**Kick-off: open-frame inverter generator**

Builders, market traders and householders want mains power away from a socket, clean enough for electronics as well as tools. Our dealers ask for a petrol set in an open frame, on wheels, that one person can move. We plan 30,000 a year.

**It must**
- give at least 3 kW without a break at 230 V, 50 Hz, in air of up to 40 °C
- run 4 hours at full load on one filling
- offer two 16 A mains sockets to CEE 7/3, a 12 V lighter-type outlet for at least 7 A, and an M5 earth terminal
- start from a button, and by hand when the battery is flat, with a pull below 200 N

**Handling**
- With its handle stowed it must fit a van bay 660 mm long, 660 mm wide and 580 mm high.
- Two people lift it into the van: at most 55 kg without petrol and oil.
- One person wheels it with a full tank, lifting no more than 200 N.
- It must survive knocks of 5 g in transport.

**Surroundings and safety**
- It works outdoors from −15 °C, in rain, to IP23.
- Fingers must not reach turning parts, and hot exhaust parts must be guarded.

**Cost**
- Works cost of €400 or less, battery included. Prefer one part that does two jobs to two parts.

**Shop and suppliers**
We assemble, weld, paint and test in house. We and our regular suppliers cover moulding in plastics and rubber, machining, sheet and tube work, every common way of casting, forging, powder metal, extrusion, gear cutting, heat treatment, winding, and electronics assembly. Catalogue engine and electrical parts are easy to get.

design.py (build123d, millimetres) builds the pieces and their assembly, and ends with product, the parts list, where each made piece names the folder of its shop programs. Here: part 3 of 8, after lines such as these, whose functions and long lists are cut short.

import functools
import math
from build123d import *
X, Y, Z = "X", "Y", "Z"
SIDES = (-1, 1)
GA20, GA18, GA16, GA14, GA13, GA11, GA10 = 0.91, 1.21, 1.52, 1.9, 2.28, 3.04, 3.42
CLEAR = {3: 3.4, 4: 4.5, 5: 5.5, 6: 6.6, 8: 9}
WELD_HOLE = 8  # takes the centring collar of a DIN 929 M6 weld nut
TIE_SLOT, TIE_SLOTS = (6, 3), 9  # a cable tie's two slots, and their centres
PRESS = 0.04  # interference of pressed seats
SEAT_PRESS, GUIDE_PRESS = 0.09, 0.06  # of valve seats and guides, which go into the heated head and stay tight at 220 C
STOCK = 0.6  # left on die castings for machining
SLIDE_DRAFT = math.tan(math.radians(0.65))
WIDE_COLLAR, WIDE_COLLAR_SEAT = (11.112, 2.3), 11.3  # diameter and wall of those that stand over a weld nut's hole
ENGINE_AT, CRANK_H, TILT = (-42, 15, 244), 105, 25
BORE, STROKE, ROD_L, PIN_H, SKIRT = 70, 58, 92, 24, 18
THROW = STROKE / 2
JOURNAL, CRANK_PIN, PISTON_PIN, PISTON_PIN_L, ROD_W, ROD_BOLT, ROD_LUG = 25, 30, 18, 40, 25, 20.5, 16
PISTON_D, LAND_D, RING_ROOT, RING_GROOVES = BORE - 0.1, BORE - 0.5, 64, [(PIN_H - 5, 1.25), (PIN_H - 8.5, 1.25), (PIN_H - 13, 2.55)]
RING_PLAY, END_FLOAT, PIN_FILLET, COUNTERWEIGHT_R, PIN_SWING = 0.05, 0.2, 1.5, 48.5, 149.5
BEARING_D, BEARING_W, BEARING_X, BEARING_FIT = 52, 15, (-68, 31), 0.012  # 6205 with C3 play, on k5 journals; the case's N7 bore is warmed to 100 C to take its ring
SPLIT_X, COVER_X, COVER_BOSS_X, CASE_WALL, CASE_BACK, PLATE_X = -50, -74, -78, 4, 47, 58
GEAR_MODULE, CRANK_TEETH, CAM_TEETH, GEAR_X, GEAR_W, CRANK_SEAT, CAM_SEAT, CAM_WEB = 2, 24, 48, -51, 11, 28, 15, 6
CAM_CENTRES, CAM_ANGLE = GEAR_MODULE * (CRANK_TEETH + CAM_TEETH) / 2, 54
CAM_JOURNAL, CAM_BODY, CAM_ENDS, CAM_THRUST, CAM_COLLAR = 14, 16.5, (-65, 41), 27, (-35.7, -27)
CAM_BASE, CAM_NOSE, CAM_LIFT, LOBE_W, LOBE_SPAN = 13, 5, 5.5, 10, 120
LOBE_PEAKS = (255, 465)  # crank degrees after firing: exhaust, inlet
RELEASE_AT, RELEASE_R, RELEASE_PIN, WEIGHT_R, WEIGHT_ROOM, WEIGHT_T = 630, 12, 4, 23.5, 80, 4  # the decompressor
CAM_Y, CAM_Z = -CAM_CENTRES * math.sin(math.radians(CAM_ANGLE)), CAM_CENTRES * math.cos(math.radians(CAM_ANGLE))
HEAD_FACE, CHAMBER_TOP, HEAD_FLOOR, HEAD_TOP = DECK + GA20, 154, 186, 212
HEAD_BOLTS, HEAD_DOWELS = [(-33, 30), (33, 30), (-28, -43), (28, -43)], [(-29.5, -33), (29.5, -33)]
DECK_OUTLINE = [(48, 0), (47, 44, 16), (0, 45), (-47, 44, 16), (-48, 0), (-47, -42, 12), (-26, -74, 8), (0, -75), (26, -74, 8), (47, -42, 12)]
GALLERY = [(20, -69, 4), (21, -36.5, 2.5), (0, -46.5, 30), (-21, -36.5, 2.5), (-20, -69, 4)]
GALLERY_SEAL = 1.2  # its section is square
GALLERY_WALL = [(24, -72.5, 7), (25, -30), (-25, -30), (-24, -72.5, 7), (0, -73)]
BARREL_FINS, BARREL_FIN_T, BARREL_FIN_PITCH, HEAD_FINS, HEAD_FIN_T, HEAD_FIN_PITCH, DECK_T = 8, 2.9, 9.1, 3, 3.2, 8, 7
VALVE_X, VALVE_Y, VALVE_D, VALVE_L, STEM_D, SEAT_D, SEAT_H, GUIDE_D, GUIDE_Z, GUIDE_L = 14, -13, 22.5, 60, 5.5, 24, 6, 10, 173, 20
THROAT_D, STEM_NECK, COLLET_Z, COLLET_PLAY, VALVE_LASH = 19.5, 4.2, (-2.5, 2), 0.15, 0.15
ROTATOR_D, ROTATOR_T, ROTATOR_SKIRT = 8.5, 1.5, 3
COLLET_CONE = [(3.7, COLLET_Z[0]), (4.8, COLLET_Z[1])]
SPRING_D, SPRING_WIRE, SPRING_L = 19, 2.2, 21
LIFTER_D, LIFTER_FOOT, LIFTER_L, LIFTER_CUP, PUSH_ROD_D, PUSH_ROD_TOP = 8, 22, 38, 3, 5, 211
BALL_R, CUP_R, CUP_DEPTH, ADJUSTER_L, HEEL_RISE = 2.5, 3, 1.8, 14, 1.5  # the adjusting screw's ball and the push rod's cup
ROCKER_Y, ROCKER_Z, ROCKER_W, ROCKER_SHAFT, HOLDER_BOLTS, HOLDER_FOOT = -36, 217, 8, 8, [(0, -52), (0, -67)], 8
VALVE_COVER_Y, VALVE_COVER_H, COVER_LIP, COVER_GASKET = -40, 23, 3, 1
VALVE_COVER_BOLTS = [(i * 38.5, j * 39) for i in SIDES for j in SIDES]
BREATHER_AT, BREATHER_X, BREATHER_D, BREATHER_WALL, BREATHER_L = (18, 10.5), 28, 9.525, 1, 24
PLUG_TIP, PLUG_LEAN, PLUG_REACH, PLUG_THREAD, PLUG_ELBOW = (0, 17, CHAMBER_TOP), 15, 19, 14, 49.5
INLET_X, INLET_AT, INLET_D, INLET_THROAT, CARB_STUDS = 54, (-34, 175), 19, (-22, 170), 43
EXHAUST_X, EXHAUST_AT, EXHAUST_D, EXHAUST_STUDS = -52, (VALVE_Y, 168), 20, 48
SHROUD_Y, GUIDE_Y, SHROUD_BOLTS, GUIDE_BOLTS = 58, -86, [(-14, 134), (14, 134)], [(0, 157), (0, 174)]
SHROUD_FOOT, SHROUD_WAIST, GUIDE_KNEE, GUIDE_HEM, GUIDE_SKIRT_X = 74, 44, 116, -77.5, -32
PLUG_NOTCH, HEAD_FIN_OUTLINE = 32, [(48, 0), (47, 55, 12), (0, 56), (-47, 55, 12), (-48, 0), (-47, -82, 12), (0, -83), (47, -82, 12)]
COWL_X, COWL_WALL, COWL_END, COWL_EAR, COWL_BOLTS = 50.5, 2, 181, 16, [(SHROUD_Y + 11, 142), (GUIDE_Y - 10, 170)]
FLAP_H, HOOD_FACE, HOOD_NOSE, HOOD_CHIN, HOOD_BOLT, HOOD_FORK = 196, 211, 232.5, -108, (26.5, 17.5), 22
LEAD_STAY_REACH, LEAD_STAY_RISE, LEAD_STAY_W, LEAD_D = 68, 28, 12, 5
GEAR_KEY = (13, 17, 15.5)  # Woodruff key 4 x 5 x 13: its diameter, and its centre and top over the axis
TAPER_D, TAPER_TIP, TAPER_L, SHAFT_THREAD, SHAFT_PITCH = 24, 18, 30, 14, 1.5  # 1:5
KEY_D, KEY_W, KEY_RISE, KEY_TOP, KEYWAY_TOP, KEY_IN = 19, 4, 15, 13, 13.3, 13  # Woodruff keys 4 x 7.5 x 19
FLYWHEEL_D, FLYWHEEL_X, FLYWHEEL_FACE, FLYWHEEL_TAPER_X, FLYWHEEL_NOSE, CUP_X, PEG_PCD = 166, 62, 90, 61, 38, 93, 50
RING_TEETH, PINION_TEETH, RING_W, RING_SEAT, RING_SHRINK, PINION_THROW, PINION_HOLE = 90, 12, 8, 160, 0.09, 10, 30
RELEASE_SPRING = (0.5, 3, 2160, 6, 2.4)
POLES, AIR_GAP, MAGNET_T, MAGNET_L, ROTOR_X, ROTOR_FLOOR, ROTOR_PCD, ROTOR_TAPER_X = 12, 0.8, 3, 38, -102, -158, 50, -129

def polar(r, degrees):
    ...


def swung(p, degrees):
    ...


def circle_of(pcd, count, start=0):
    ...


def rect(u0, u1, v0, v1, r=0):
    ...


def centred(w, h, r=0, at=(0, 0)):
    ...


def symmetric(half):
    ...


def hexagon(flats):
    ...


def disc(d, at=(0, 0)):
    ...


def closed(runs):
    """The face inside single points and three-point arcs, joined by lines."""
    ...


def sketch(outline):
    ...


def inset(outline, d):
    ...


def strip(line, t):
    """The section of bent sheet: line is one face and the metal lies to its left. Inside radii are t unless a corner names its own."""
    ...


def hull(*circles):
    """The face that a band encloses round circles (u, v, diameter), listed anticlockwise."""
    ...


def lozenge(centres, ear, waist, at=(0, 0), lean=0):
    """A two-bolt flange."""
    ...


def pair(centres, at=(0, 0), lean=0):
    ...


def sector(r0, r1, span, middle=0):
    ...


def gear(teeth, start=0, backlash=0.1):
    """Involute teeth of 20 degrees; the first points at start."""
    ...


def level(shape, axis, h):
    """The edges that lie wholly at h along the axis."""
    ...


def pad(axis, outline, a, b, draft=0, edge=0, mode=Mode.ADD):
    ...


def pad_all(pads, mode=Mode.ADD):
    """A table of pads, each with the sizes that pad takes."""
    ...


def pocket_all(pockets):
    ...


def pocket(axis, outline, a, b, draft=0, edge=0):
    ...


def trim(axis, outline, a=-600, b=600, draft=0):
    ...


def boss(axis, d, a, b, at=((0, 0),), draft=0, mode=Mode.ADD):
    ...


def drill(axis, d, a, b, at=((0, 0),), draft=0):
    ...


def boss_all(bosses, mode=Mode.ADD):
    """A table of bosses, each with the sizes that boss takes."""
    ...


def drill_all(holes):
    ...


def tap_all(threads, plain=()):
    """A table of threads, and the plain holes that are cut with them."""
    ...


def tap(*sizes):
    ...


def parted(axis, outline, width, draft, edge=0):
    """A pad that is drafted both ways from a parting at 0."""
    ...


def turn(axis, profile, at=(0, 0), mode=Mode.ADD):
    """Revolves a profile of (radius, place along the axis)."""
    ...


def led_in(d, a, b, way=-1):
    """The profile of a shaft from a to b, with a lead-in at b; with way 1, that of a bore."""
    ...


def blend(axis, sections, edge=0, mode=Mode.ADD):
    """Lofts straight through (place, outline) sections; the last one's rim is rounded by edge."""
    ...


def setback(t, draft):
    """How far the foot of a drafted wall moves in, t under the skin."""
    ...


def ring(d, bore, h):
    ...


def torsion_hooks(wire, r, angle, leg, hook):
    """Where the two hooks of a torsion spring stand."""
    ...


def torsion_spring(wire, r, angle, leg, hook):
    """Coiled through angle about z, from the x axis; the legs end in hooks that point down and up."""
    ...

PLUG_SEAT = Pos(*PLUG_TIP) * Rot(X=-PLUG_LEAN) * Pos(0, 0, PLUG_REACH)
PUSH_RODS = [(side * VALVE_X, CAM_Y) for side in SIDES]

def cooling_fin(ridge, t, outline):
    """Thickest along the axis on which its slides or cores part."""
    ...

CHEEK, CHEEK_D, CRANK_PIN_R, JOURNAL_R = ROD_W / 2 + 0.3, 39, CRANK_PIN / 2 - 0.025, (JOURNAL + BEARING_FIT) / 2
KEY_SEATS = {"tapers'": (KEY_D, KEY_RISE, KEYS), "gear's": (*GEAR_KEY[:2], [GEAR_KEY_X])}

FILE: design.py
def shaft_end(taper_x, way):
    """Taper, relief and thread of either end of the crankshaft."""
    thread = SHAFT_THREAD / 2
    return [(r, taper_x + way * x) for r, x in ((TAPER_D / 2, 0), (TAPER_TIP / 2, TAPER_L), (thread - 1.1, TAPER_L), (thread - 1.1, TAPER_L + 3), (thread, TAPER_L + 3),
                                                (thread, TAPER_L + 19), (thread - 1, TAPER_L + 20), (0, TAPER_L + 20))]


CRANK_NOSE = [(JOURNAL_R, BEARING_X[1]), (JOURNAL_R, FLYWHEEL_TAPER_X - 2), *shaft_end(FLYWHEEL_TAPER_X, 1)]
CRANK_TAIL = [(CRANK_SEAT / 2, GEAR_X + GEAR_W), (CRANK_SEAT / 2, BEARING_X[0] + BEARING_W), (JOURNAL_R, BEARING_X[0] + BEARING_W), (JOURNAL_R, COVER_BOSS_X - 3),
              (TAPER_D / 2, COVER_BOSS_X - 5), *shaft_end(ROTOR_TAPER_X, -1)]


def crank_web(back):
    """With its counterweight, whose outer face is at back."""
    with BuildPart() as part:
        pad(X, hull((0, 0, 44), (0, THROW, 41)), 0, 40)
        pad(X, sector(10, COUNTERWEIGHT_R, 170, 270), 0, 40)
        with BuildPart(mode=Mode.INTERSECT):
            boss(X, PIN_SWING, 0, 40, [(0, THROW)])  # what the lathe swings about the pin
        with BuildPart(mode=Mode.INTERSECT):
            parted(Y, [(13.6, -60), (back, -60), (back, -10), (29.4, 18), (18.5, 50), (13.6, 50)], 100, 3.5)
    return part.part


@functools.cache
def crankshaft_forging():
    """z points to the crank pin; the dies part on y = 0. The counterweights balance the big end and a third of the piston."""
    stock = 1.2
    webs = [crank_web(29.5), Rot(Z=180) * crank_web(33)]
    with BuildPart() as part:
        add(webs)
        for way, finished in ((1, CRANK_NOSE), (-1, CRANK_TAIL)):
            (r, shoulder), taper, end = finished[0], finished[-8][1], finished[-1][1]
            turn(X, [(0, way * 20), (17.5, way * 20), (16.5, shoulder), (r + stock, shoulder + way * 2), (r + stock, shoulder + way * 14), (JOURNAL_R + stock, shoulder + way * 18),
                     (JOURNAL_R + stock, taper), (SHAFT_THREAD / 2 + stock, end + way * stock, 1.5), (0, end + way * 2 * stock)])
        half = [(0, 18), (CHEEK_D / 2, 18), (CHEEK_D / 2, CHEEK + 0.6), (CRANK_PIN_R + stock, CHEEK - stock, 2)]
        turn(X, [*half, *[(p[0], -p[1], *p[2:]) for p in half[::-1]]], (0, THROW))
    return part.part


def make_crankshaft():
    with BuildPart() as part:
        add(crankshaft_forging())
        for way, finished in ((1, CRANK_NOSE), (-1, CRANK_TAIL)):
            turn(X, [(20, finished[0][1]), *finished, (0, way * 200), (20, way * 200)], mode=Mode.SUBTRACT)
        turn(X, rect(CRANK_PIN_R, CHEEK_D, -CHEEK, CHEEK, PIN_FILLET), (0, THROW), Mode.SUBTRACT)
        drill_all((Y, d, -KEY_W / 2, KEY_W / 2, [(x, rise) for x in places]) for d, rise, places in KEY_SEATS.values())
    return part.part


def make_key(d, rise, top):
    with BuildPart() as part:
        boss(Y, d, -KEY_W / 2, KEY_W / 2, [(0, rise)])
        trim(Y, rect(-d, d, 0, top))
    return part.part


ROD_BOLTS = pair(2 * ROD_BOLT, lean=90)
ROD_DOWEL_D, ROD_DOWEL_L, OIL_HOLE = 8, 6, 3
ROD_DOWELS, CAP_DOWELS = [(Z, ROD_DOWEL_D + fit, 0, way * (ROD_DOWEL_L / 2 + 0.3), ROD_BOLTS) for way, fit in ((1, -0.02), (-1, 0.01))]
OIL_WAYS = [Pos(side * 9, 0, CRANK_PIN / 2 + 5.5) * Rot(Y=side * 10) for side in SIDES]
ROD_TAPS, ROD_PINS, CAP_PINS = (Z, 6, 0, 15.5, ROD_BOLTS), (Z, 4.4, -STOCK, 16, ROD_BOLTS, 1), (Z, 5.4, STOCK, 2 - ROD_LUG, ROD_BOLTS, 1)
BIG_END_CHAMFER = 1.3  # clears the crank pin's fillets


def big_end(way, lug):
    """Half of the rod's big end as cast, with its bolt lugs."""
    parted(X, disc(CRANK_PIN + 11), ROD_W, 2)
    for at in ROD_BOLTS:
        turn(Z, [(0, -way * 2), (6, -way * 2), (6, way * lug), (0, way * (lug + 0.2))], at)
    r, step = CRANK_PIN / 2 + BIG_END_CHAMFER, STOCK + BIG_END_CHAMFER
    half = [(0, ROD_W / 2), (r, ROD_W / 2), (r - step, ROD_W / 2 - step)]
    turn(X, [*half, (r - step - 0.3, 0), *[(r, -x) for r, x in half[::-1]]], mode=Mode.SUBTRACT)
    pocket(Z, centred(100, 100), -way * STOCK, -way * 50)


@functools.cache
def connecting_rod_casting():
    with BuildPart() as part:
        parted(X, symmetric([(12, 16), (9.8, ROD_L - 8)]), 12, 3)
        for side in SIDES:
            pocket(X, symmetric([(8.2, 20, 2.5), (4.7, ROD_L - 14, 3)]), side * 6, side * 2.3, 8, 1.5)
        big_end(1, 21)
        drill(*ROD_PINS)
        parted(X, disc(27, (0, ROD_L)), 20, 2)
        for side in SIDES:
            drill(X, PISTON_PIN - 2 * STOCK, side * 10, 0, [(0, ROD_L)], 1.5)
    return part.part


def make_connecting_rod():
    with BuildPart() as part:
        add(connecting_rod_casting())
        pocket(Z, centred(100, 100), 0, -2)
        drill(X, CRANK_PIN, -ROD_W, ROD_W)
        drill(X, PISTON_PIN + 0.02, -ROD_W, ROD_W, [(0, ROD_L)])
        tap(*ROD_TAPS)
        drill(*ROD_DOWELS)
        drill(Z, OIL_HOLE, ROD_L, ROD_L + 14)
        with Locations(*OIL_WAYS):  # splashed oil runs down the shank into the big end
            drill(Z, OIL_HOLE, 2, -9)
    return part.part


@functools.cache
def rod_cap_casting():
    with BuildPart() as part:
        big_end(-1, ROD_LUG + STOCK)
        drill(*CAP_PINS)
        parted(X, [(-25, -3), (-55, -20, 1), (-53, -24, 1), (-25, -12)], 3, 3)  # the dipper reaches 8 below the level at which the oil switch trips
    return part.part


def make_rod_cap():
    with BuildPart() as part:
        add(rod_cap_casting())
        pocket(Z, centred(100, 100), 0, 2)
        drill(X, CRANK_PIN, -ROD_W, ROD_W)
        drill(Z, 6.1, 0, -ROD_LUG, ROD_BOLTS)
        drill(Z, 15, -ROD_LUG, -30, ROD_BOLTS)
        drill(*CAP_DOWELS)
        drill(Z, OIL_HOLE, 0, -CRANK_PIN)
    return part.part


PISTON_BOSS_X, CIRCLIP_X, CIRCLIP_W, CIRCLIP_D, PISTON_BELT = 13.5, PISTON_PIN_L / 2 + 0.1, 1.1, PISTON_PIN + 1.2, 9
PISTON_BLANK, OIL_DRAINS = [(0, -SKIRT), (BORE / 2 + 1.2, -SKIRT), (BORE / 2 + 0.4, PIN_H + STOCK, 1), (0, PIN_H + STOCK)], (60, 120, 240, 300)
PISTON_CROWN, PISTON_STRUT_X = 5, 22.5
PISTON_FLANK = [(PISTON_STRUT_X - 0.3, -SKIRT - 1), (PISTON_STRUT_X + 1.3, PISTON_BELT + 0.3), (BORE, PISTON_BELT + 0.3), (BORE, -SKIRT - 1)]  # the skirt is cut away beside the pin
PISTON_ARCH = symmetric([(25, -SKIRT), (20, -13, 4)])  # the counterweights pass here


@functools.cache
def piston_casting():
    """Two struts carry the pin and the skirts; the die's core forms them and the pockets under the ring belt, and slides core the pin's bore. The origin is on the pin."""
    under = PIN_H - PISTON_CROWN
    with BuildPart() as struts:
        for side in SIDES:
            with BuildPart():
                pad(X, symmetric([(13.5, under + 1), (12.5, -12.5, 12)]), side * 10, side * 25)
                trim(Y, [(side * (PISTON_BOSS_X - 0.3), under + 1), (side * (PISTON_BOSS_X + 0.3), -SKIRT), (side * 25, -SKIRT), (side * 25, under + 1)])
            pad(Z, rect(side * (PISTON_STRUT_X - 3.3), side * BORE / 2, -BORE / 2, BORE / 2), under + 1, -9, 1.5)
        trim(Z, disc(BORE - 3))
    with BuildPart() as part:
        turn(Z, [(32.2, -SKIRT), *PISTON_BLANK[1:], (0, under), (28.5, under, 3), (29, PISTON_BELT, 1), (31.5, PISTON_BELT - 2, 1)])
        add(struts.part)
        with Locations(Rot(), Rot(Z=180)):
            pocket(Y, PISTON_FLANK, -BORE, BORE)
            pocket(Z, [(PISTON_STRUT_X - 0.35, -20, 1.6), (29, -6.6, 16), (29, 6.6, 16), (PISTON_STRUT_X - 0.35, 20, 1.6)], -SKIRT, under, 0.7)
            drill(X, PISTON_PIN - 0.6, PISTON_STRUT_X + 1, PISTON_BOSS_X + 1.2, draft=2)
        pocket(X, PISTON_ARCH, -BORE, BORE)
    return part.part


def make_piston():
    with BuildPart() as part:
        add(piston_casting())
        turn(Z, [(0, -SKIRT), (PISTON_D / 2, -SKIRT), (PISTON_D / 2, PISTON_BELT), (LAND_D / 2, PISTON_BELT + 0.5), (LAND_D / 2, PIN_H), (0, PIN_H)], mode=Mode.INTERSECT)
        drill(X, PISTON_PIN, -BORE, BORE)
        for side in SIDES:
            drill(X, CIRCLIP_D, side * CIRCLIP_X, side * (CIRCLIP_X + CIRCLIP_W))
        for z, h in RING_GROOVES:
            turn(Z, rect(RING_ROOT / 2, BORE, z, z + h), mode=Mode.SUBTRACT)
        with Locations(*[Rot(Z=a) for a in OIL_DRAINS]):
            drill(X, 2, 27, BORE, [(0, z + h / 2)])
    return part.part


def make_piston_pin():
    with BuildPart() as part:
        boss(Z, PISTON_PIN - 0.02, 0, PISTON_PIN_L)
        chamfer(part.edges().filter_by(GeomType.CIRCLE), 0.4)
        drill(Z, 12, 0, PISTON_PIN_L)
    return part.part


def make_split_ring(d, bore, h, gap):
    with BuildPart() as part:
        add(ring(d, bore, h))
        pocket(Z, rect(0, d, -gap / 2, gap / 2), 0, h)
    return part.part


def make_piston_ring(groove):
    return make_split_ring(BORE - 0.02, RING_ROOT + 0.6, groove - RING_PLAY, 0.3)


def make_oil_ring():
    """A channel of thin steel, whose two rails scrape the bore."""
    with BuildPart() as part:
        add(make_piston_ring(RING_GROOVES[2][1]))
        turn(Z, rect(RING_ROOT / 2 + 0.9, BORE, 0.5, 2), mode=Mode.SUBTRACT)
    return part.part


CRANK_GEAR_BORE, CAM_GEAR_BORE = led_in(CRANK_SEAT - PRESS, 0, GEAR_W, 1), led_in(CAM_SEAT - PRESS / 2, 0, CAM_WEB, 1)
CRANK_KEYWAY, CRANK_KEYWAY_AT = rect(0, GEAR_KEY[2] + 0.5, -KEY_W / 2, KEY_W / 2, 0.4), Rot(X=-CAM_ANGLE)
RING_GEAR_BORE = led_in(RING_SEAT - RING_SHRINK, 0, RING_W, 1)


def gear_wheel(teeth, bore, width, start=0):
    pad(X, gear(teeth, start), 0, width)
    turn(X, [(0, 0), *bore, (0, bore[-1][1])], mode=Mode.SUBTRACT)


def make_crank_gear():
    with BuildPart() as part:
        gear_wheel(CRANK_TEETH, CRANK_GEAR_BORE, GEAR_W)
        drill(X, 2.5, 0, 0.5, [(18, 0)], 30)  # timing mark
        with Locations(CRANK_KEYWAY_AT):
            pocket(X, CRANK_KEYWAY, 0, GEAR_W)
    return part.part


RELEASE_ANGLE = 90 - RELEASE_AT / 2
RELEASE = Rot(X=RELEASE_ANGLE) * Pos(0, RELEASE_R, 0)
RELEASE_SWING = round(2 * math.degrees(math.asin((WEIGHT_ROOM / 2 - WEIGHT_R) / 2 / RELEASE_R)), 1)
WEIGHT_X, RELEASE_ENDS, RELEASE_FLAT, RELEASE_LEAN = GEAR_X + CAM_WEB + 0.3, (GEAR_X + 0.5, -VALVE_X - LOBE_W / 2 - 0.8), 0.5, 97
WEIGHT_SPAN, WEIGHT_FLAT = 150, 1.5  # the weight turns its pin by this flat
WEIGHT_HOOK, COLLAR_HOOK = [swung(p, 180) for p in torsion_hooks(*RELEASE_SPRING)]
COLLAR_HOLE = (X, 1, CAM_COLLAR[0], CAM_COLLAR[0] + 3, [swung(COLLAR_HOOK, 2.1)])  # each hook bears on one side of its hole
TIMING_PIN, TIMING_PIN_AT = (3, 8), Rot(X=RELEASE_ANGLE + 90) * Pos(GEAR_X + CAM_WEB / 2, 0, 1.5)  # keys the cam gear
CAM_KEYWAY, CAM_KEYWAY_AT = rect(0, CAM_SEAT / 2 + 3, -TIMING_PIN[0] / 2, TIMING_PIN[0] / 2, 1), Rot(X=RELEASE_ANGLE + 180)
TIMING_HOLE = (Z, TIMING_PIN[0] - 0.02, TIMING_PIN[1], -0.5)


def make_cam_gear():
    """The decompressor's weight swings in its recess."""
    mark = 270 + CAM_ANGLE
    with BuildPart() as part:
        gear_wheel(CAM_TEETH, CAM_GEAR_BORE, GEAR_W, mark + 180 / CAM_TEETH)
        drill(X, WEIGHT_ROOM, CAM_WEB, GEAR_W)
        drill(X, 14, 0, CAM_WEB, circle_of(52, 6, RELEASE_ANGLE + 30))
        drill(X, RELEASE_PIN + 0.2, 0, CAM_WEB, [polar(RELEASE_R, RELEASE_ANGLE)])
        drill(X, 2.5, 0, 0.5, [polar(41, mark)], 30)  # timing mark
        with Locations(CAM_KEYWAY_AT):
            pocket(X, CAM_KEYWAY, 0, CAM_WEB)
    return part.part

def cam_lobe(peak, stock=0):
    """Base circle, nose and two flank arcs that touch both."""
    nose, half = CAM_BASE + CAM_LIFT - CAM_NOSE, LOBE_SPAN / 2
    step = CAM_BASE - CAM_NOSE
    behind = (nose ** 2 - step ** 2) / (2 * (step - nose * math.cos(math.radians(half))))
    centre = Vector(polar(-behind, half))
    meet = math.degrees(math.atan2(-centre.Y, nose - centre.X))
    flank = [centre + Vector(polar(behind + CAM_BASE + stock, a)) for a in (meet, (meet + half) / 2, half)]
    other = [Vector(p.X, -p.Y) for p in flank[::-1]]
    return Rot(Z=90 - peak / 2) * closed([flank, [flank[2], (-CAM_BASE - stock, 0), other[0]], other, [other[2], (CAM_BASE + CAM_LIFT + stock, 0), flank[0]]])


CAM_JOURNAL_R, CAM_COLLAR_D = CAM_JOURNAL / 2 - 0.025, 33
CAM_GEAR_END = [(0, CAM_ENDS[0]), (CAM_JOURNAL_R - 0.5, CAM_ENDS[0]), (CAM_JOURNAL_R, CAM_ENDS[0] + 0.5), (CAM_JOURNAL_R, GEAR_X), (CAM_SEAT / 2, GEAR_X), (CAM_SEAT / 2, GEAR_X + CAM_WEB),
                (CAM_BODY / 2, GEAR_X + CAM_WEB), (CAM_BODY / 2, CAM_COLLAR[0]), (CAM_COLLAR_D, CAM_COLLAR[0])]
CAM_FAR_END = [(0, CAM_ENDS[1]), (CAM_JOURNAL_R - 0.5, CAM_ENDS[1]), (CAM_JOURNAL_R, CAM_ENDS[1] - 0.5), (CAM_JOURNAL_R, CAM_THRUST - 0.3), (CAM_BASE, CAM_THRUST - 0.3)]


@functools.cache
def camshaft_casting(lobe_stock=0):
    """The flask parts on y = 0."""
    r, body = CAM_JOURNAL / 2 + 2, 8
    with BuildPart() as part:
        turn(X, [(0, CAM_ENDS[0] - 2.5), (r, CAM_ENDS[0] - 2), (r + 1.2, CAM_COLLAR[0] - 2, 2), (CAM_COLLAR_D / 2, CAM_COLLAR[0] - 1.7), (CAM_COLLAR_D / 2, CAM_COLLAR[1] - 0.3, 1),
                 (body, CAM_COLLAR[1], 1), (body, 21), (11, 23), (11, CAM_THRUST + 1), (r, CAM_THRUST + 3), (r, CAM_ENDS[1] + 2), (0, CAM_ENDS[1] + 2.5)])
        for side, peak in zip(SIDES, LOBE_PEAKS):
            with BuildPart():
                parted(Y, centred(LOBE_W + 0.4, 50, at=(side * VALVE_X, 0)), 50, 1.5)
                trim(X, cam_lobe(peak, lobe_stock))
    return part.part


def make_camshaft():
    with BuildPart() as part:
        add(camshaft_casting())
        for way, end in ((-1, CAM_GEAR_END), (1, CAM_FAR_END)):
            turn(X, [*end, (end[-1][0], way * 80), (0, way * 80)], mode=Mode.SUBTRACT)
        with Locations(RELEASE):
            drill(X, RELEASE_PIN + 0.03, *CAM_COLLAR)
            drill(*COLLAR_HOLE)
        with Locations(TIMING_PIN_AT):
            drill(*TIMING_HOLE)
    return part.part


def make_release_pin():
    """At cranking speed its round side stands proud of the base circle and lifts the exhaust valve, and the lifter's force passes through its axis; then the weight turns its flat outward."""
    with BuildPart() as part:
        boss(X, RELEASE_PIN - 0.02, *RELEASE_ENDS)
        pocket(X, rect(RELEASE_FLAT, 5, -5, 5), CAM_COLLAR[1] + 1, 0)
        pocket(X, rect(WEIGHT_FLAT, 5, -5, 5), RELEASE_ENDS[0], WEIGHT_X + WEIGHT_T)
    return part.part


def make_release_weight():
    """The origin is on its pin; it rests on the shaft and flies out against the gear's rim."""
    with BuildPart() as part:
        with Locations((0, -RELEASE_R, 0)):
            pad(X, sector(CAM_BODY / 2, WEIGHT_R, WEIGHT_SPAN, WEIGHT_SPAN / 2), 0, WEIGHT_T)
        fillet(part.edges().filter_by(Axis.X).filter_by(lambda e: e.center().length > 6), 2)
        boss(X, 7.2, 0, WEIGHT_T)
        with Locations(Rot(X=RELEASE_LEAN)):
            pocket(X, disc(RELEASE_PIN - PRESS) - sketch(rect(WEIGHT_FLAT, 5, -5, 5)), 0, WEIGHT_T)
        drill(X, 1.6, 0, WEIGHT_T, [swung(WEIGHT_HOOK, -4.6)])
    return part.part


def make_release_spring():
    with BuildPart() as part:
        torsion_spring(*RELEASE_SPRING)
    return part.part


LIFTER_R = LIFTER_D / 2 - 0.02


def lifter_profile(stock=0):
    r, cup_r, floor = LIFTER_R + stock, PUSH_ROD_D / 2 + 0.1, LIFTER_L - LIFTER_CUP
    return [(0, -stock), (LIFTER_FOOT / 2, -stock, 0.3), (LIFTER_FOOT / 2, 2, 0.3), (r, 2.6, 0.6), (r, LIFTER_L), (cup_r, LIFTER_L), (cup_r, floor, 1.4), (0, floor)]


def make_lifter():
    with BuildPart() as part:
        turn(Z, lifter_profile())
    return part.part


PUSH_ROD_FOOT = CAM_Z + CAM_BASE + LIFTER_L - LIFTER_CUP
PUSH_ROD_L = PUSH_ROD_TOP - PUSH_ROD_FOOT
CUP_FLARE = math.tan(math.radians(30))
CUP_FLOOR = CUP_R * CUP_FLARE + 0.05
PUSH_ROD_PROFILE = [(0, 0), (PUSH_ROD_D / 2, 0, 1.5), (PUSH_ROD_D / 2, PUSH_ROD_L - 4, 1), (4.2, PUSH_ROD_L - 1.5), (4.2, PUSH_ROD_L + CUP_DEPTH, 0.3),
                    (CUP_FLOOR + CUP_DEPTH * CUP_FLARE, PUSH_ROD_L + CUP_DEPTH), (CUP_FLOOR, PUSH_ROD_L, CUP_R - 0.05), (0, PUSH_ROD_L)]


def make_push_rod():
    with BuildPart() as part:
        turn(Z, PUSH_ROD_PROFILE)
    return part.part


# ---------------------------------------------------------------- cylinder head

VALVES = [(side * VALVE_X, VALVE_Y) for side in SIDES]  # exhaust, inlet
COVER_RIM = symmetric([(18, -44, 20), (50, -55, 10.5), (49, -28, 8), (54, -12, 20), (45, 26, 10), (53, 52, 10.5), (26, 47.5, 10)])
DOME_FOOT = symmetric([(22, -38, 8), (47, -17, 12), (38, 16, 20), (24, 40.5, 7)])
DOME_SHOULDER = symmetric([(21, -32, 6), (35, -4, 8), (34.5, 14, 12), (20, 38, 6)])
DOME_TOP, DOME_SHOULDER_H = inset(DOME_SHOULDER, 1.5), 13
INLET_MOUTH = [(*INLET_AT, INLET_D), (*INLET_THROAT, 16)]
PLUG_LAND, PLUG_WELL, HEAD_PARTING, HEAD_ROOF, PORT_ROOF, BOX_LAND = 24, 30, HEAD_FLOOR - 4, CHAMBER_TOP + 6, GUIDE_Z + 3.8, 6
PLUG_FINS, PLUG_FIN_T = [(15.5, 0, 45.5, 40), (HEAD_BOLTS[0][1], -45.5, 45.5, 40), (44.5, -45.5, 45.5, 40), (53, -38, 38, 23)], 3.8  # upright, along the air's way
PORCH = (X, rect(0.3, 10.5, HEAD_ROOF - 1.6, HEAD_PARTING + 1.6), INLET_X + STOCK, -31, 0.65)  # air crosses here, between the valves and the plug, and rises along the exhaust port
PORT_SAVER = (X, rect(-36.3, -29.8, 154.2, 161.5, 2), INLET_X + STOCK, 19, 1)
COVER_TAP_AT = [(x, y + VALVE_COVER_Y) for x, y in VALVE_COVER_BOLTS]
HEAD_BORES = {"seats": (Z, SEAT_D, CHAMBER_TOP, CHAMBER_TOP + SEAT_H, VALVES), "guides": (Z, GUIDE_D, PORT_ROOF, HEAD_FLOOR + 2, VALVES),
              "bolts": (Z, CLEAR[8], HEAD_FACE, HEAD_FLOOR, HEAD_BOLTS), "dowels": (Z, 6.03, HEAD_FACE, HEAD_FACE + 5, HEAD_DOWELS)}
HEAD_TAPS = {"cover": (Z, 6, HEAD_TOP, HEAD_TOP - 12, COVER_TAP_AT), "holder": (Z, 6, HEAD_FLOOR, HEAD_FLOOR - 14, HOLDER_BOLTS),
             "exhaust": (X, 8, EXHAUST_X, EXHAUST_X + 14, pair(EXHAUST_STUDS, EXHAUST_AT)), "inlet": (X, 6, INLET_X, INLET_X - 10.5, pair(CARB_STUDS, INLET_AT, TILT - 90))}
GUIDE_TAPS = (Y, 6, GUIDE_Y, GUIDE_Y + 12, GUIDE_BOLTS)
# What the die cores in the head: from the joint face, from the rocker box, and from its three slides
HEAD_PINS = {"-Z": [(Z, 8.4, HEAD_FACE - STOCK, EXHAUST_AT[1] - 2, HEAD_BOLTS, 1), (Z, 5.2, HEAD_FACE - STOCK, HEAD_FACE + 4, HEAD_DOWELS, 1.5),
                    (Z, SEAT_D - 2 * STOCK, CHAMBER_TOP, CHAMBER_TOP + SEAT_H - STOCK, VALVES, 2), (Z, THROAT_D, CHAMBER_TOP, PORT_ROOF, VALVES, 1.2)],
             "+Z": [(Z, 8.4, HEAD_FLOOR, EXHAUST_AT[1] - 2, HEAD_BOLTS, 1), (Z, GUIDE_D - 0.8, HEAD_FLOOR + 2, PORT_ROOF, VALVES, 1), (Z, 4.8, HEAD_TOP + STOCK, HEAD_FLOOR + 3, COVER_TAP_AT, 1),
                    (Z, 4.6, HEAD_FLOOR, HEAD_FLOOR - 15, HOLDER_BOLTS, 1), (Z, 6.4, HEAD_FLOOR, HEAD_ROOF + 1, [(0, -5)], 1.5),
                    (Z, 5.5, HEAD_FLOOR, HEAD_FLOOR - 5, [(-27.5, -4.5)], 4), (Z, 7, HEAD_FLOOR, HEAD_FLOOR - 4.5, [(-26.5, -24), (14, -32)], 4),
                    (Z, 4.6, HEAD_ROOF - 1, CHAMBER_TOP, [(-22.7, -30.4), (-25.3, -29.4), (-28, -28.6)], 4)],
             "-X": [(X, 6.4, EXHAUST_X - STOCK, EXHAUST_X + 16, HEAD_TAPS["exhaust"][4], 1), (X, 4.6, EXHAUST_X - STOCK, EXHAUST_X + 13, [(-28, 170)], 1.5)],
             "+X": [(X, 4.6, INLET_X + STOCK, INLET_X - depth, [at], 1) for at, depth in zip(HEAD_TAPS["inlet"][4], (23.5, 11.5))] + [(X, 3.4, INLET_X + STOCK, INLET_X - 7, [(-40, 187.5)], 2)],
             "-Y": [(Y, 4.6, GUIDE_Y - STOCK, GUIDE_Y + 13, GUIDE_BOLTS, 1)]}
PLUG_PIN = (Z, centred(10.5, 7.6, 3.5, (0, PLUG_TIP[1] + 2.5)), PLUG_SEAT.position.Z + 3, CHAMBER_TOP, 1)  # stands upright inside the leaning thread
HEAD_SAVERS = [(Z, [(-31, -26, 2.5), (-31, -33, 2.5), (-17, -33, 8), (0, -40, 14), (12, -37.5, 2.5), (10, -25.5, 2.5), (0, -17.5, 3), (-9, -26, 6)], HEAD_FLOOR, HEAD_ROOF - 2, 1.5, 1),
               (Z, rect(-3.2, 3.2, -24, -5), HEAD_FLOOR, GUIDE_Z + 2, 2, 1)]
HEAD_PORTS = {"-X": [(EXHAUST_X - STOCK, disc(EXHAUST_D, EXHAUST_AT)), (-VALVE_X, disc(16.5, (VALVE_Y, EXHAUST_AT[1] + 1.2)))],
              "+X": [(INLET_X + STOCK, hull(*INLET_MOUTH)), (VALVE_X, hull((INLET_THROAT[0] - 2.4, INLET_THROAT[1] + 1, 14), (*INLET_THROAT, 14.5)))]}
EXHAUST_NECK = [[(VALVE_Y + y, z, r) for y, z, r in symmetric([(14.3, 154.4, 12), (14.3, 174, 9), (8, 180, 0), (8, 184, 0)])], disc(15.5, HEAD_TAPS["exhaust"][4][0]),
                centred(14.5, 2 * HEAD_FIN_PITCH + 1, 1.2, (HEAD_TAPS["exhaust"][4][1][0], EXHAUST_AT[1] - 1)), centred(EXHAUST_STUDS, 8.5, at=EXHAUST_AT), rect(-33, -24, EXHAUST_AT[1], 175.5)]
INLET_NECK = [hull(*[(y, z, d + 8.6) for y, z, d in INLET_MOUTH]), rect(-26, -14, INLET_THROAT[1], HEAD_PARTING + 2), rect(-42, -34, 158.4, 167),
              lozenge(CARB_STUDS, 13, 14, INLET_AT, TILT - 90)]
ROCKER_BOX = [(x, y + VALVE_COVER_Y, *r) for x, y, *r in inset(COVER_RIM, 1.3)]
OIL_RETURNS = [hull((0.95 * x, y + 2, 11), (0.95 * x, y - 4, 11)) for x, y in PUSH_RODS]  # the oil returns beside the push rods


def head_fins():
    """The deck and the level fins round ports and push rods, which the slides form; upright fins round the plug, which the die's upper half forms."""
    face = HEAD_FACE - STOCK
    with BuildPart() as level_fins:
        add([Pos(Z=HEAD_PARTING + 1 - HEAD_FIN_PITCH * k) * cooling_fin(Y, HEAD_FIN_T, HEAD_FIN_OUTLINE) for k in range(1, HEAD_FINS + 1)])
        trim(Z, rect(-60, 60, -100, INLET_THROAT[0]))
    with BuildPart() as upright:
        for y, left, right, h in PLUG_FINS:
            pad(Z, rect(left, right, y - PLUG_FIN_T / 2, y + PLUG_FIN_T / 2, 1.5), face + 1, HEAD_FACE + h, 1)
        with BuildPart(mode=Mode.SUBTRACT):
            pad(Z, hull((0, 24, PLUG_WELL), (0, 27, PLUG_WELL + 0.5)), HEAD_FLOOR, HEAD_ROOF, 2)
            split(bisect_by=Plane(PLUG_SEAT).offset(STOCK))
    with BuildPart() as fins:
        add(Pos(Z=HEAD_FACE - 1) * cooling_fin(Y, 2 * DECK_T, centred(150, 190)))
        trim(Z, HEAD_FIN_OUTLINE, face, HEAD_ROOF, 1.5)
        add([level_fins.part, upright.part])
    return fins.part


@functools.cache
def cylinder_head_casting():
    """The die's halves form the chamber and the rocker box; slides form the fins and ports from both flanks, and core the air guide's bosses."""
    face, top, exhaust, inlet, studs = HEAD_FACE - STOCK, HEAD_TOP + STOCK, EXHAUST_X - STOCK, INLET_X + STOCK, HEAD_TAPS["exhaust"][4]
    with BuildPart() as box:
        pad(Z, ROCKER_BOX, HEAD_PARTING, top, 1)
        with BuildPart():
            pad(Z, HEAD_FIN_OUTLINE, HEAD_PARTING, HEAD_FLOOR, 2)
            trim(Z, rect(-60, 60, -100, VALVE_Y), HEAD_PARTING, HEAD_FLOOR, 2)
        pocket(Y, [(0, HEAD_PARTING), (-100, HEAD_PARTING + 100 * SLIDE_DRAFT), (0, HEAD_ROOF), (100, HEAD_PARTING + 100 * SLIDE_DRAFT)], -120, 120)
    with BuildPart() as room:
        pad(Z, inset(ROCKER_BOX, BOX_LAND), top, HEAD_FLOOR, 1.2)
        drill(Z, 13.5, HEAD_FLOOR, top, COVER_TAP_AT, 1.2)
        pocket(Z, rect(39, 52, -48.2, -38, 3), HEAD_FLOOR, HEAD_FLOOR + 14, 1.5)  # behind the upper carburettor stud
        drill(Z, SPRING_D - 2 * SPRING_WIRE - 0.4, HEAD_FLOOR, HEAD_FLOOR + 2, VALVES, 5)
    with BuildPart() as gallery:
        pad(Z, GALLERY, face, HEAD_PARTING - 1, 1.2, 1.5)
        pocket(Z, rect(-3, 3, -72, -40), HEAD_PARTING, HEAD_FLOOR - 19, 1.5)
        drill(Z, 11.6, HEAD_PARTING, HEAD_FLOOR - 19, HOLDER_BOLTS, 1.5)  # a rib with bosses for the rocker holder's bolts
    with BuildPart() as plug_boss:
        pad(Z, hull((0, 20.5, 21), (0, 21.5, 21.2)), HEAD_FLOOR, HEAD_ROOF - 2, -1.2)
        split(bisect_by=Plane(PLUG_SEAT).offset(STOCK), keep=Keep.BOTTOM)
    with BuildPart() as part:
        add(Pos(Z=CHAMBER_TOP) * cooling_fin(Y, 2 * (HEAD_ROOF - CHAMBER_TOP), centred(100, 100)))
        trim(Z, disc(81), face, HEAD_ROOF, 8)
        pad_all([(Z, GALLERY_WALL, face + 1, HEAD_PARTING + 1), (Z, [(-24, -36), (24, -36), (24, 2), (-33, 2), (-33, -36)], face + 1, HEAD_PARTING + 1),
                 (Z, lozenge(2 * HEAD_BOLTS[3][0], 16, 17, (0, HEAD_BOLTS[3][1])), face + 1, HEAD_PARTING + 1), (Z, rect(-35.2, -30, -45, studs[0][0] + 9), face + 1, HEAD_FLOOR - 1, 1),
                 (X, rect(-41, -27, face + 1, 155), 20, 34.5, 0.7)])
        boss_all([(Z, 29, HEAD_ROOF - 2, HEAD_PARTING + 1, VALVES[1:]), (Z, 18, face + 1, HEAD_FLOOR, HEAD_BOLTS[:2], 1), (Y, 12, -70, GUIDE_Y - STOCK, GUIDE_BOLTS)])
        pad_all((X, outline, -33, exhaust, 0.7) for outline in EXHAUST_NECK)
        pad_all((X, outline, VALVE_X, inlet, 0.7) for outline in INLET_NECK)
        add([head_fins(), box.part, plug_boss.part])
        add([room.part, gallery.part], mode=Mode.SUBTRACT)
        pocket(Z, disc(BORE - 1), face, CHAMBER_TOP, 5, 1)
        pocket_all([PORCH, PORT_SAVER, PLUG_PIN, *HEAD_SAVERS, *((Z, way, HEAD_PARTING - 1, HEAD_FLOOR, -3) for way in OIL_RETURNS)])
        with BuildPart(mode=Mode.SUBTRACT):
            for port in HEAD_PORTS.values():
                blend(X, port)
        drill_all(pin for pins in HEAD_PINS.values() for pin in pins)
    return part.part


def make_cylinder_head():
    with BuildPart() as part:
        add(cylinder_head_casting())
        trim(Y, rect(EXHAUST_X, INLET_X, HEAD_FACE, HEAD_TOP))
        with Locations(PLUG_SEAT):
            drill_all([(Z, PLUG_LAND, 0, 30), (Z, PLUG_THREAD, 0, -PLUG_REACH - 3)])
        tap_all([*HEAD_TAPS.values(), GUIDE_TAPS], [*HEAD_BORES.values(), (Y, 14, GUIDE_Y, GUIDE_Y - 1, GUIDE_BOLTS)])
    return part.part


def make_head_gasket():
    with BuildPart() as part:
        pad(Z, DECK_OUTLINE, 0, GA20)
        drill(Z, BORE + 1, 0, GA20)
        drill(Z, 8.4, 0, GA20, HEAD_BOLTS)
        drill(Z, 6.2, 0, GA20, HEAD_DOWELS)
        pocket(Z, inset(GALLERY, -GALLERY_SEAL - 0.3), 0, GA20)
    return part.part


def make_gallery_seal():
    """Lies in the head gasket's window round the push rods, and is squeezed by a quarter."""
    with BuildPart() as part:
        pad(Z, inset(GALLERY, -GALLERY_SEAL - 0.3), 0, GALLERY_SEAL)
        pocket(Z, inset(GALLERY, -0.3), 0, GALLERY_SEAL)
    return part.part


STEM_R, STEM_GROOVE = STEM_D / 2 - 0.03, [HEAD_FLOOR + SPRING_L - CHAMBER_TOP + z for z in (COLLET_Z[0] - COLLET_PLAY, COLLET_Z[1])]
VALVE_HEAD = [(0, -1), (VALVE_D / 2, -1), (VALVE_D / 2, 0), (VALVE_D / 2 - 2, 2), (STEM_R, 4.5, 5)]


def make_valve(length):
    low, high = STEM_GROOVE
    with BuildPart() as part:
        turn(Z, [*VALVE_HEAD, (STEM_R, low), (STEM_NECK / 2, low), (STEM_NECK / 2, high), *led_in(2 * STEM_R, high, length), (0, length)])
    return part.part


def rotator_profile(stock=0):
    return [(0, 0), (STEM_D / 2, 0, 0.2), (STEM_D / 2, -ROTATOR_SKIRT), (ROTATOR_D / 2, -ROTATOR_SKIRT, 0.3), (ROTATOR_D / 2, ROTATOR_T + stock, 0.4), (0, ROTATOR_T + stock)]


def make_valve_rotator():
    """A hard cap on the exhaust valve's austenitic stem, which leaves the valve free to turn."""
    with BuildPart() as part:
        turn(Z, rotator_profile())
    return part.part


SEAT_OUTSIDE, GUIDE_OUTSIDE = led_in(SEAT_D + SEAT_PRESS, 0, SEAT_H), led_in(GUIDE_D + GUIDE_PRESS, GUIDE_L, 0)


def make_valve_seat():
    throat = THROAT_D / 2
    with BuildPart() as part:
        turn(Z, [(VALVE_D / 2, 0), *SEAT_OUTSIDE, (throat, SEAT_H), (throat, VALVE_D / 2 - throat)])
    return part.part


def make_valve_guide():
    with BuildPart() as part:
        turn(Z, [*GUIDE_OUTSIDE, (STEM_D / 2, 0), (STEM_D / 2, GUIDE_L)])
    return part.part


def make_valve_spring():
    return ring(SPRING_D, SPRING_D - 2 * SPRING_WIRE, SPRING_L)


RETAINER_OUTSIDE = [(7, COLLET_Z[0]), (7, 0, 0.3), (10, 0, 0.3), (10, COLLET_Z[1], 0.5)]


def make_spring_retainer():
    """The origin is the face that the spring bears on."""
    with BuildPart() as part:
        turn(Z, [*RETAINER_OUTSIDE, *COLLET_CONE[::-1]])
    return part.part


def make_valve_collet():
    """Two halves wedge in the stem's groove."""
    with BuildPart() as part:
        turn(Z, [(STEM_NECK / 2, COLLET_Z[0]), *COLLET_CONE, (STEM_NECK / 2, COLLET_Z[1])])
        trim(Z, rect(-6, 6, 0.25, 6))
    return part.part


def make_stem_seal():
    bore = GUIDE_D / 2 - 0.3
    with BuildPart() as part:
        turn(Z, [(bore, -4), (6.3, -4), (6.3, 1), (4, 2.5), (STEM_D / 2, 2.5), (STEM_D / 2, 0), (bore, 0)])
    return part.part


def make_guide_plate():
    with BuildPart() as part:
        pad(Z, symmetric([(7, -74, 2), (7, -63.5, 1), (19.5, -63.5, 3), (19.5, -53, 3), (9, -48, 2), (9, -39, 2)]), 0, GA16)
        drill(Z, PUSH_ROD_D + 0.5, 0, GA16, PUSH_RODS)
        drill(Z, CLEAR[6], 0, GA16, HOLDER_BOLTS)
    return part.part


HOLDER_Z, HOLDER_HALF = HEAD_FLOOR + GA16, VALVE_X - ROCKER_W / 2 - 0.15


def rocker_holder_compact():
    top, step = ROCKER_Z + 7, HOLDER_Z + HOLDER_FOOT
    with BuildPart() as part:
        pad(X, [(-74, HOLDER_Z, 1), (ROCKER_Y + 7, HOLDER_Z, 1), (ROCKER_Y + 7, top, 6.5), (ROCKER_Y - 7, top, 6.5), (ROCKER_Y - 7, step, 1.5), (-74, step, 1)], -HOLDER_HALF, HOLDER_HALF)
        drill(X, ROCKER_SHAFT - 0.3, -HOLDER_HALF, HOLDER_HALF, [(ROCKER_Y, ROCKER_Z)])
    return part.part


def make_rocker_holder():
    with BuildPart() as part:
        add(rocker_holder_compact())
        drill(X, ROCKER_SHAFT - 0.03, -HOLDER_HALF, HOLDER_HALF, [(ROCKER_Y, ROCKER_Z)])
        drill(Z, CLEAR[6], HOLDER_Z, HOLDER_Z + HOLDER_FOOT, HOLDER_BOLTS)
    return part.part


ROCKER_CLIP, CLIP_GROOVE_D, CLIP_GROOVE_W = VALVE_X + ROCKER_W / 2 + 0.15, 7, 1
ROCKER_SHAFT_END = ROCKER_CLIP + 2.5


def make_rocker_shaft():
    with BuildPart() as part:
        boss(X, ROCKER_SHAFT - 0.005, -ROCKER_SHAFT_END, ROCKER_SHAFT_END)
        chamfer(part.edges().filter_by(GeomType.CIRCLE), 0.4)
        for side in SIDES:
            turn(X, rect(CLIP_GROOVE_D / 2, ROCKER_SHAFT, side * ROCKER_CLIP, side * (ROCKER_CLIP + CLIP_GROOVE_W)), mode=Mode.SUBTRACT)
    return part.part


ROCKER_TOE, ROCKER_HEEL, ROCKER_ARM = VALVE_Y - ROCKER_Y, CAM_Y - ROCKER_Y, 6
HEEL_TOP = HEEL_RISE + ROCKER_ARM / 2


def rocker_compact():
    """The origin is on the shaft."""
    sides, under = (-ROCKER_W / 2, ROCKER_W / 2), HEEL_TOP - ROCKER_ARM
    with BuildPart() as part:
        pad(X, hull((0, 0, 14), (ROCKER_TOE, CHAMBER_TOP + VALVE_L + VALVE_LASH + 5.5 - ROCKER_Z, 4)), *sides)
        boss(X, 8, *sides, [(ROCKER_TOE, CHAMBER_TOP + VALVE_L + VALVE_LASH + 4 - ROCKER_Z)])
        pad(X, [(ROCKER_HEEL - 4.5, under, 1), (-15, under, 5), (0, -6.5), (0, 6.5), (-15, HEEL_TOP, 5), (ROCKER_HEEL - 4.5, HEEL_TOP, 1)], *sides)
        drill(X, ROCKER_SHAFT - 0.2, *sides)
    return part.part


def make_rocker():
    with BuildPart() as part:
        add(rocker_compact())
        drill(X, ROCKER_SHAFT + 0.04, -ROCKER_W, ROCKER_W)
        drill(Z, 5, -ROCKER_ARM, ROCKER_ARM, [(0, ROCKER_HEEL)])
    return part.part


def make_adjusting_screw():
    with BuildPart() as part:
        turn(Z, [(0, 0), (BALL_R, 0, BALL_R - 0.05), (BALL_R, ADJUSTER_L), (0, ADJUSTER_L)])
        pocket(Z, hexagon(2.5), ADJUSTER_L, ADJUSTER_L - 3)
    return part.part


@functools.cache
def valve_dome(t):
    """Sloping flanks, a steep crown with a roof of three facets, and a turned-up rim, t under the cover's outside."""
    top, land = VALVE_COVER_H - t, GA18 - t
    with BuildPart() as lip:
        pad(Z, centred(200, 200), land - 1, land + COVER_LIP)
        blend(Z, [(land + COVER_LIP, inset(COVER_RIM, 1.6 - COVER_LIP - setback(t, 45))), (land, inset(COVER_RIM, 1.6 - setback(t, 45)))], 1.3 + t, Mode.SUBTRACT)
    with BuildPart() as form:
        under = 1.08 * (t - GA18)
        blend(Z, [(0, inset(DOME_FOOT, under + 1)), (DOME_SHOULDER_H - t / 3, inset(DOME_SHOULDER, t - GA18)), (VALVE_COVER_H + 1, inset(DOME_TOP, t - GA18))])
        trim(X, [(-50, -5), (50, -5), (50, top - 12, 0), (21, top, 3 - t), (-10, top, 3 - t), (-50, top - 12, 0)])
        flanks = [e for face in form.faces() if abs(face.normal_at().Z) < 0.3 for e in face.edges()]
        fillet([e for e in flanks if e.bounding_box().min.Z > DOME_SHOULDER_H + 1], 2.5 - t)
        pad(Z, centred(200, 200), land, land - 5)
        fillet([e for e in level(form.part, Z, land) if e.length < 150], 1.5 + t)
        add(lip.part)
    return form.part


def make_valve_cover():
    with BuildPart() as part:
        add(valve_dome(0))
        trim(Z, COVER_RIM)
        add(valve_dome(GA18), mode=Mode.SUBTRACT)
        drill_all([(Z, CLEAR[6], 0, GA18, VALVE_COVER_BOLTS), (X, BREATHER_D, 20, 50, [BREATHER_AT])])
    return part.part


def make_breather_spigot():
    return ring(BREATHER_D, BREATHER_D - 2 * BREATHER_WALL, BREATHER_L)


def make_breather_valve():
    """A duckbill in a sleeve, which lets crankcase gas out and no air in"""
    with BuildPart() as part:
        boss(Z, BREATHER_D, 0, 1)
        boss(Z, BREATHER_D - 2 * BREATHER_WALL + 0.3, 0, -12)
        drill(Z, 6, 1, -9)
        blend(Z, [(-9, disc(5.6)), (-1, Face(Wire([Edge.make_ellipse(2.7, 0.7)])))])
        drill(Z, 4.4, -12, -9)
        blend(Z, [(-9, disc(4.4)), (-1, Face(Wire([Edge.make_ellipse(2.1, 0.2)])))], mode=Mode.SUBTRACT)
    return part.part


def make_breather_baffle():
    """Hangs from the roof and keeps oil spray off the breather"""
    roof = VALVE_COVER_H - GA18
    with BuildPart() as part:
        pad(Y, strip([(BREATHER_X - 3, 2), (BREATHER_X - 3, roof), (BREATHER_X - 17, roof)], GA20), 5, 19)
    return part.part


def make_valve_cover_gasket():
    with BuildPart() as part:
        pad(Z, COVER_RIM, 0, -COVER_GASKET)
        pocket(Z, DOME_FOOT, 0, -COVER_GASKET)
        drill(Z, CLEAR[6], 0, -COVER_GASKET, VALVE_COVER_BOLTS)
    return part.part


def make_spark_plug():
    with BuildPart() as part:
        turn(Z, [(0, -PLUG_REACH - 2), (1.5, -PLUG_REACH - 2), (1.5, -PLUG_REACH), (7, -PLUG_REACH), (7, 0), (10, 0), (10, 9), (5.3, 18), (5.3, 44), (3, 44), (3, 52), (0, 52)])
        pad(Z, hexagon(20.8), 8, 16)
    return part.part


def make_plug_cap():
    with BuildPart() as part:
        turn(Z, [(5.15, 19), (11, 16.5), (12.5, 16.5), (12.5, 20, 1.5), (9, 24, 4), (8, 56.5, 6), (0, 56.5), (0, 52), (3, 52), (3, 44), (5.15, 44)])
        boss(X, 11, 5.5, 26, [(0, PLUG_ELBOW)])
    return part.part


def shroud(y, half, lip, foot, end, bolts, ear):
    """Keeps the cooling air in the fins. It is open to the cowl, which bolts to its tab, and its lip turns the air onto the exhaust port."""
    way, edge = math.copysign(1, y), COWL_X - 2 * GA20
    line = [(-half, y - way * lip), (-half, y, 6), (COWL_X, y), (COWL_X, ear[0] + way * COWL_EAR / 2)]
    pad(Z, strip(line[::int(way)], GA20), foot, end)
    for side in SIDES:
        pocket(Y, rect(side * SHROUD_WAIST, side * 70, foot - 5, 130, 2), -120, 120)
        pocket(Y, rect(edge - 0.5, 70, ear[1] + side * COWL_EAR / 2, ear[1] + side * 100), -120, 120)
    drill(Y, CLEAR[6], -120, 120, bolts)
    drill(X, WELD_HOLE, edge, COWL_X, [ear])


def make_cylinder_shroud():
    """Its front flap hangs over the head's upright fins, notched for the plug's spanner, and carries the hood's nut."""
    with BuildPart() as part:
        shroud(SHROUD_Y, 51, 24, SHROUD_FOOT, FLAP_H - 10, SHROUD_BOLTS, COWL_BOLTS[0])
        pad(X, strip([(9.5, FLAP_H), (SHROUD_Y, FLAP_H, 8), (SHROUD_Y, FLAP_H - 11)], GA20), -42, 42)
        pocket(Z, centred(PLUG_NOTCH, 66, 15, (0, 13)), FLAP_H - 1, FLAP_H + 2)
        drill(Z, WELD_HOLE, FLAP_H - 1, FLAP_H + 2, [HOOD_BOLT])
    return part.part


HOOD_FOOT, HOOD_WINDOW = FLAP_H + GA20, [(x, y + VALVE_COVER_Y, *r) for x, y, *r in inset(COVER_RIM, -1)]
HOOD_FRAME = [(-58, 30, 10), (-57, -15, 40), (-66, -58, 50), (-58, HOOD_CHIN, 13), (58, HOOD_CHIN, 13), (62, -50, 10), (40, 30, 10)]
HOOD_BROW = [(HOOD_FOOT, rect(-73, 18, 9.6, 58.5, 12)), (HOOD_NOSE, rect(-68, 14, 21, 42, 9))]
HOOD_RELIEFS = [(X, [(-20, FLAP_H), (7, HOOD_FACE - COWL_WALL - 0.4), (10, HOOD_FACE - COWL_WALL - 0.4), (17, FLAP_H)], -90, -45),  # over the exhaust shield
                (X, [(34.5 + y, z, r) for y, z, r in symmetric([(10, FLAP_H, 0), (7, 227.5, 6)])], 9, 30)]  # for the plug cap's elbow


def hood_form(t):
    """A brow over the plug, and a frame down one side of the valve cover and under it; t under the skin."""
    (foot, base), (nose, crown) = HOOD_BROW
    with BuildPart() as form:
        pad(Z, inset(HOOD_FRAME, t), foot, HOOD_FACE - t, 4, 6 - t)
        trim(Z, [(-90, -130), (90, -130), (90, -72), (0, -72), (0, 17), (-90, 17)], foot, HOOD_FACE, 4)
        blend(Z, [(foot, inset(base, t)), (nose - t, inset(crown, 0.8 * t))], 7 - t)
    return form.part


def make_head_hood():
    """Wraps the head closely round the valve cover and hides the plug. A fork slides onto a collar under the air guide, so that it lifts off with one bolt."""
    fork, slot, tip = GUIDE_Y - GA20, WIDE_COLLAR_SEAT / 2, GUIDE_BOLTS[1][1] - 7
    with BuildPart() as part:
        add(hood_form(0))
        pad(Z, hull((*HOOD_BOLT, COWL_EAR), (12, HOOD_BOLT[1] + 1, COWL_EAR - 1)), HOOD_FOOT, HOOD_FOOT + DUCT_FLANGE, 2)
        add(hood_form(COWL_WALL), mode=Mode.SUBTRACT)
        with BuildPart():
            pad(Z, rect(-20, 20, fork - DUCT_FLANGE - 0.3, fork + 0.35), HOOD_FACE - 1, tip, 0.7)
            trim(Y, symmetric([(HOOD_FORK / 2 + 3, HOOD_FACE - 1), (HOOD_FORK / 2, tip, 2)]))
        pocket(Y, symmetric([(slot + 0.2, tip - 1), (slot, GUIDE_BOLTS[1][1] + slot + 0.2, slot - 0.1)]), fork + 1, fork - DUCT_FLANGE - 1)
        pocket(Z, HOOD_WINDOW, HOOD_FOOT, HOOD_FACE + 0.5, -1)
        drill(Z, WIDE_COLLAR_SEAT, HOOD_FOOT + DUCT_FLANGE, HOOD_FOOT, [HOOD_BOLT], 1)
        pocket_all(HOOD_RELIEFS)
    return part.part


def make_lead_stay():
    """Under one of the shroud's bolts; the ignition lead is tied to its finger"""
    tip, low, high = LEAD_STAY_REACH + 10, LEAD_STAY_RISE - LEAD_STAY_W / 2, LEAD_STAY_RISE + LEAD_STAY_W / 2
    with BuildPart() as part:
        pad(Y, [(-7, -7, 5), (7, -7, 5), (7, low, 8), (tip, low, 3), (tip, high, 3), (-7, high, 8)], 0, GA16)
        drill(Y, CLEAR[6], 0, GA16)
        for at in pair(TIE_SLOTS, (LEAD_STAY_REACH, LEAD_STAY_RISE)):
            pocket(Y, centred(*TIE_SLOT[::-1], 1, at), 0, GA16)
    return part.part


def make_air_guide():
    """Its skirt passes the gear case and closes on the barrel's lowest fin."""
    with BuildPart() as part:
        shroud(GUIDE_Y, 56, 24, GUIDE_KNEE + 2, HEAD_PARTING - 1, GUIDE_BOLTS, COWL_BOLTS[1])
        pad(X, strip([(GUIDE_HEM, SHROUD_FOOT), (GUIDE_Y, GUIDE_KNEE), (GUIDE_Y, GUIDE_KNEE + 3)], GA20), GUIDE_SKIRT_X, SHROUD_WAIST)
    return part.part
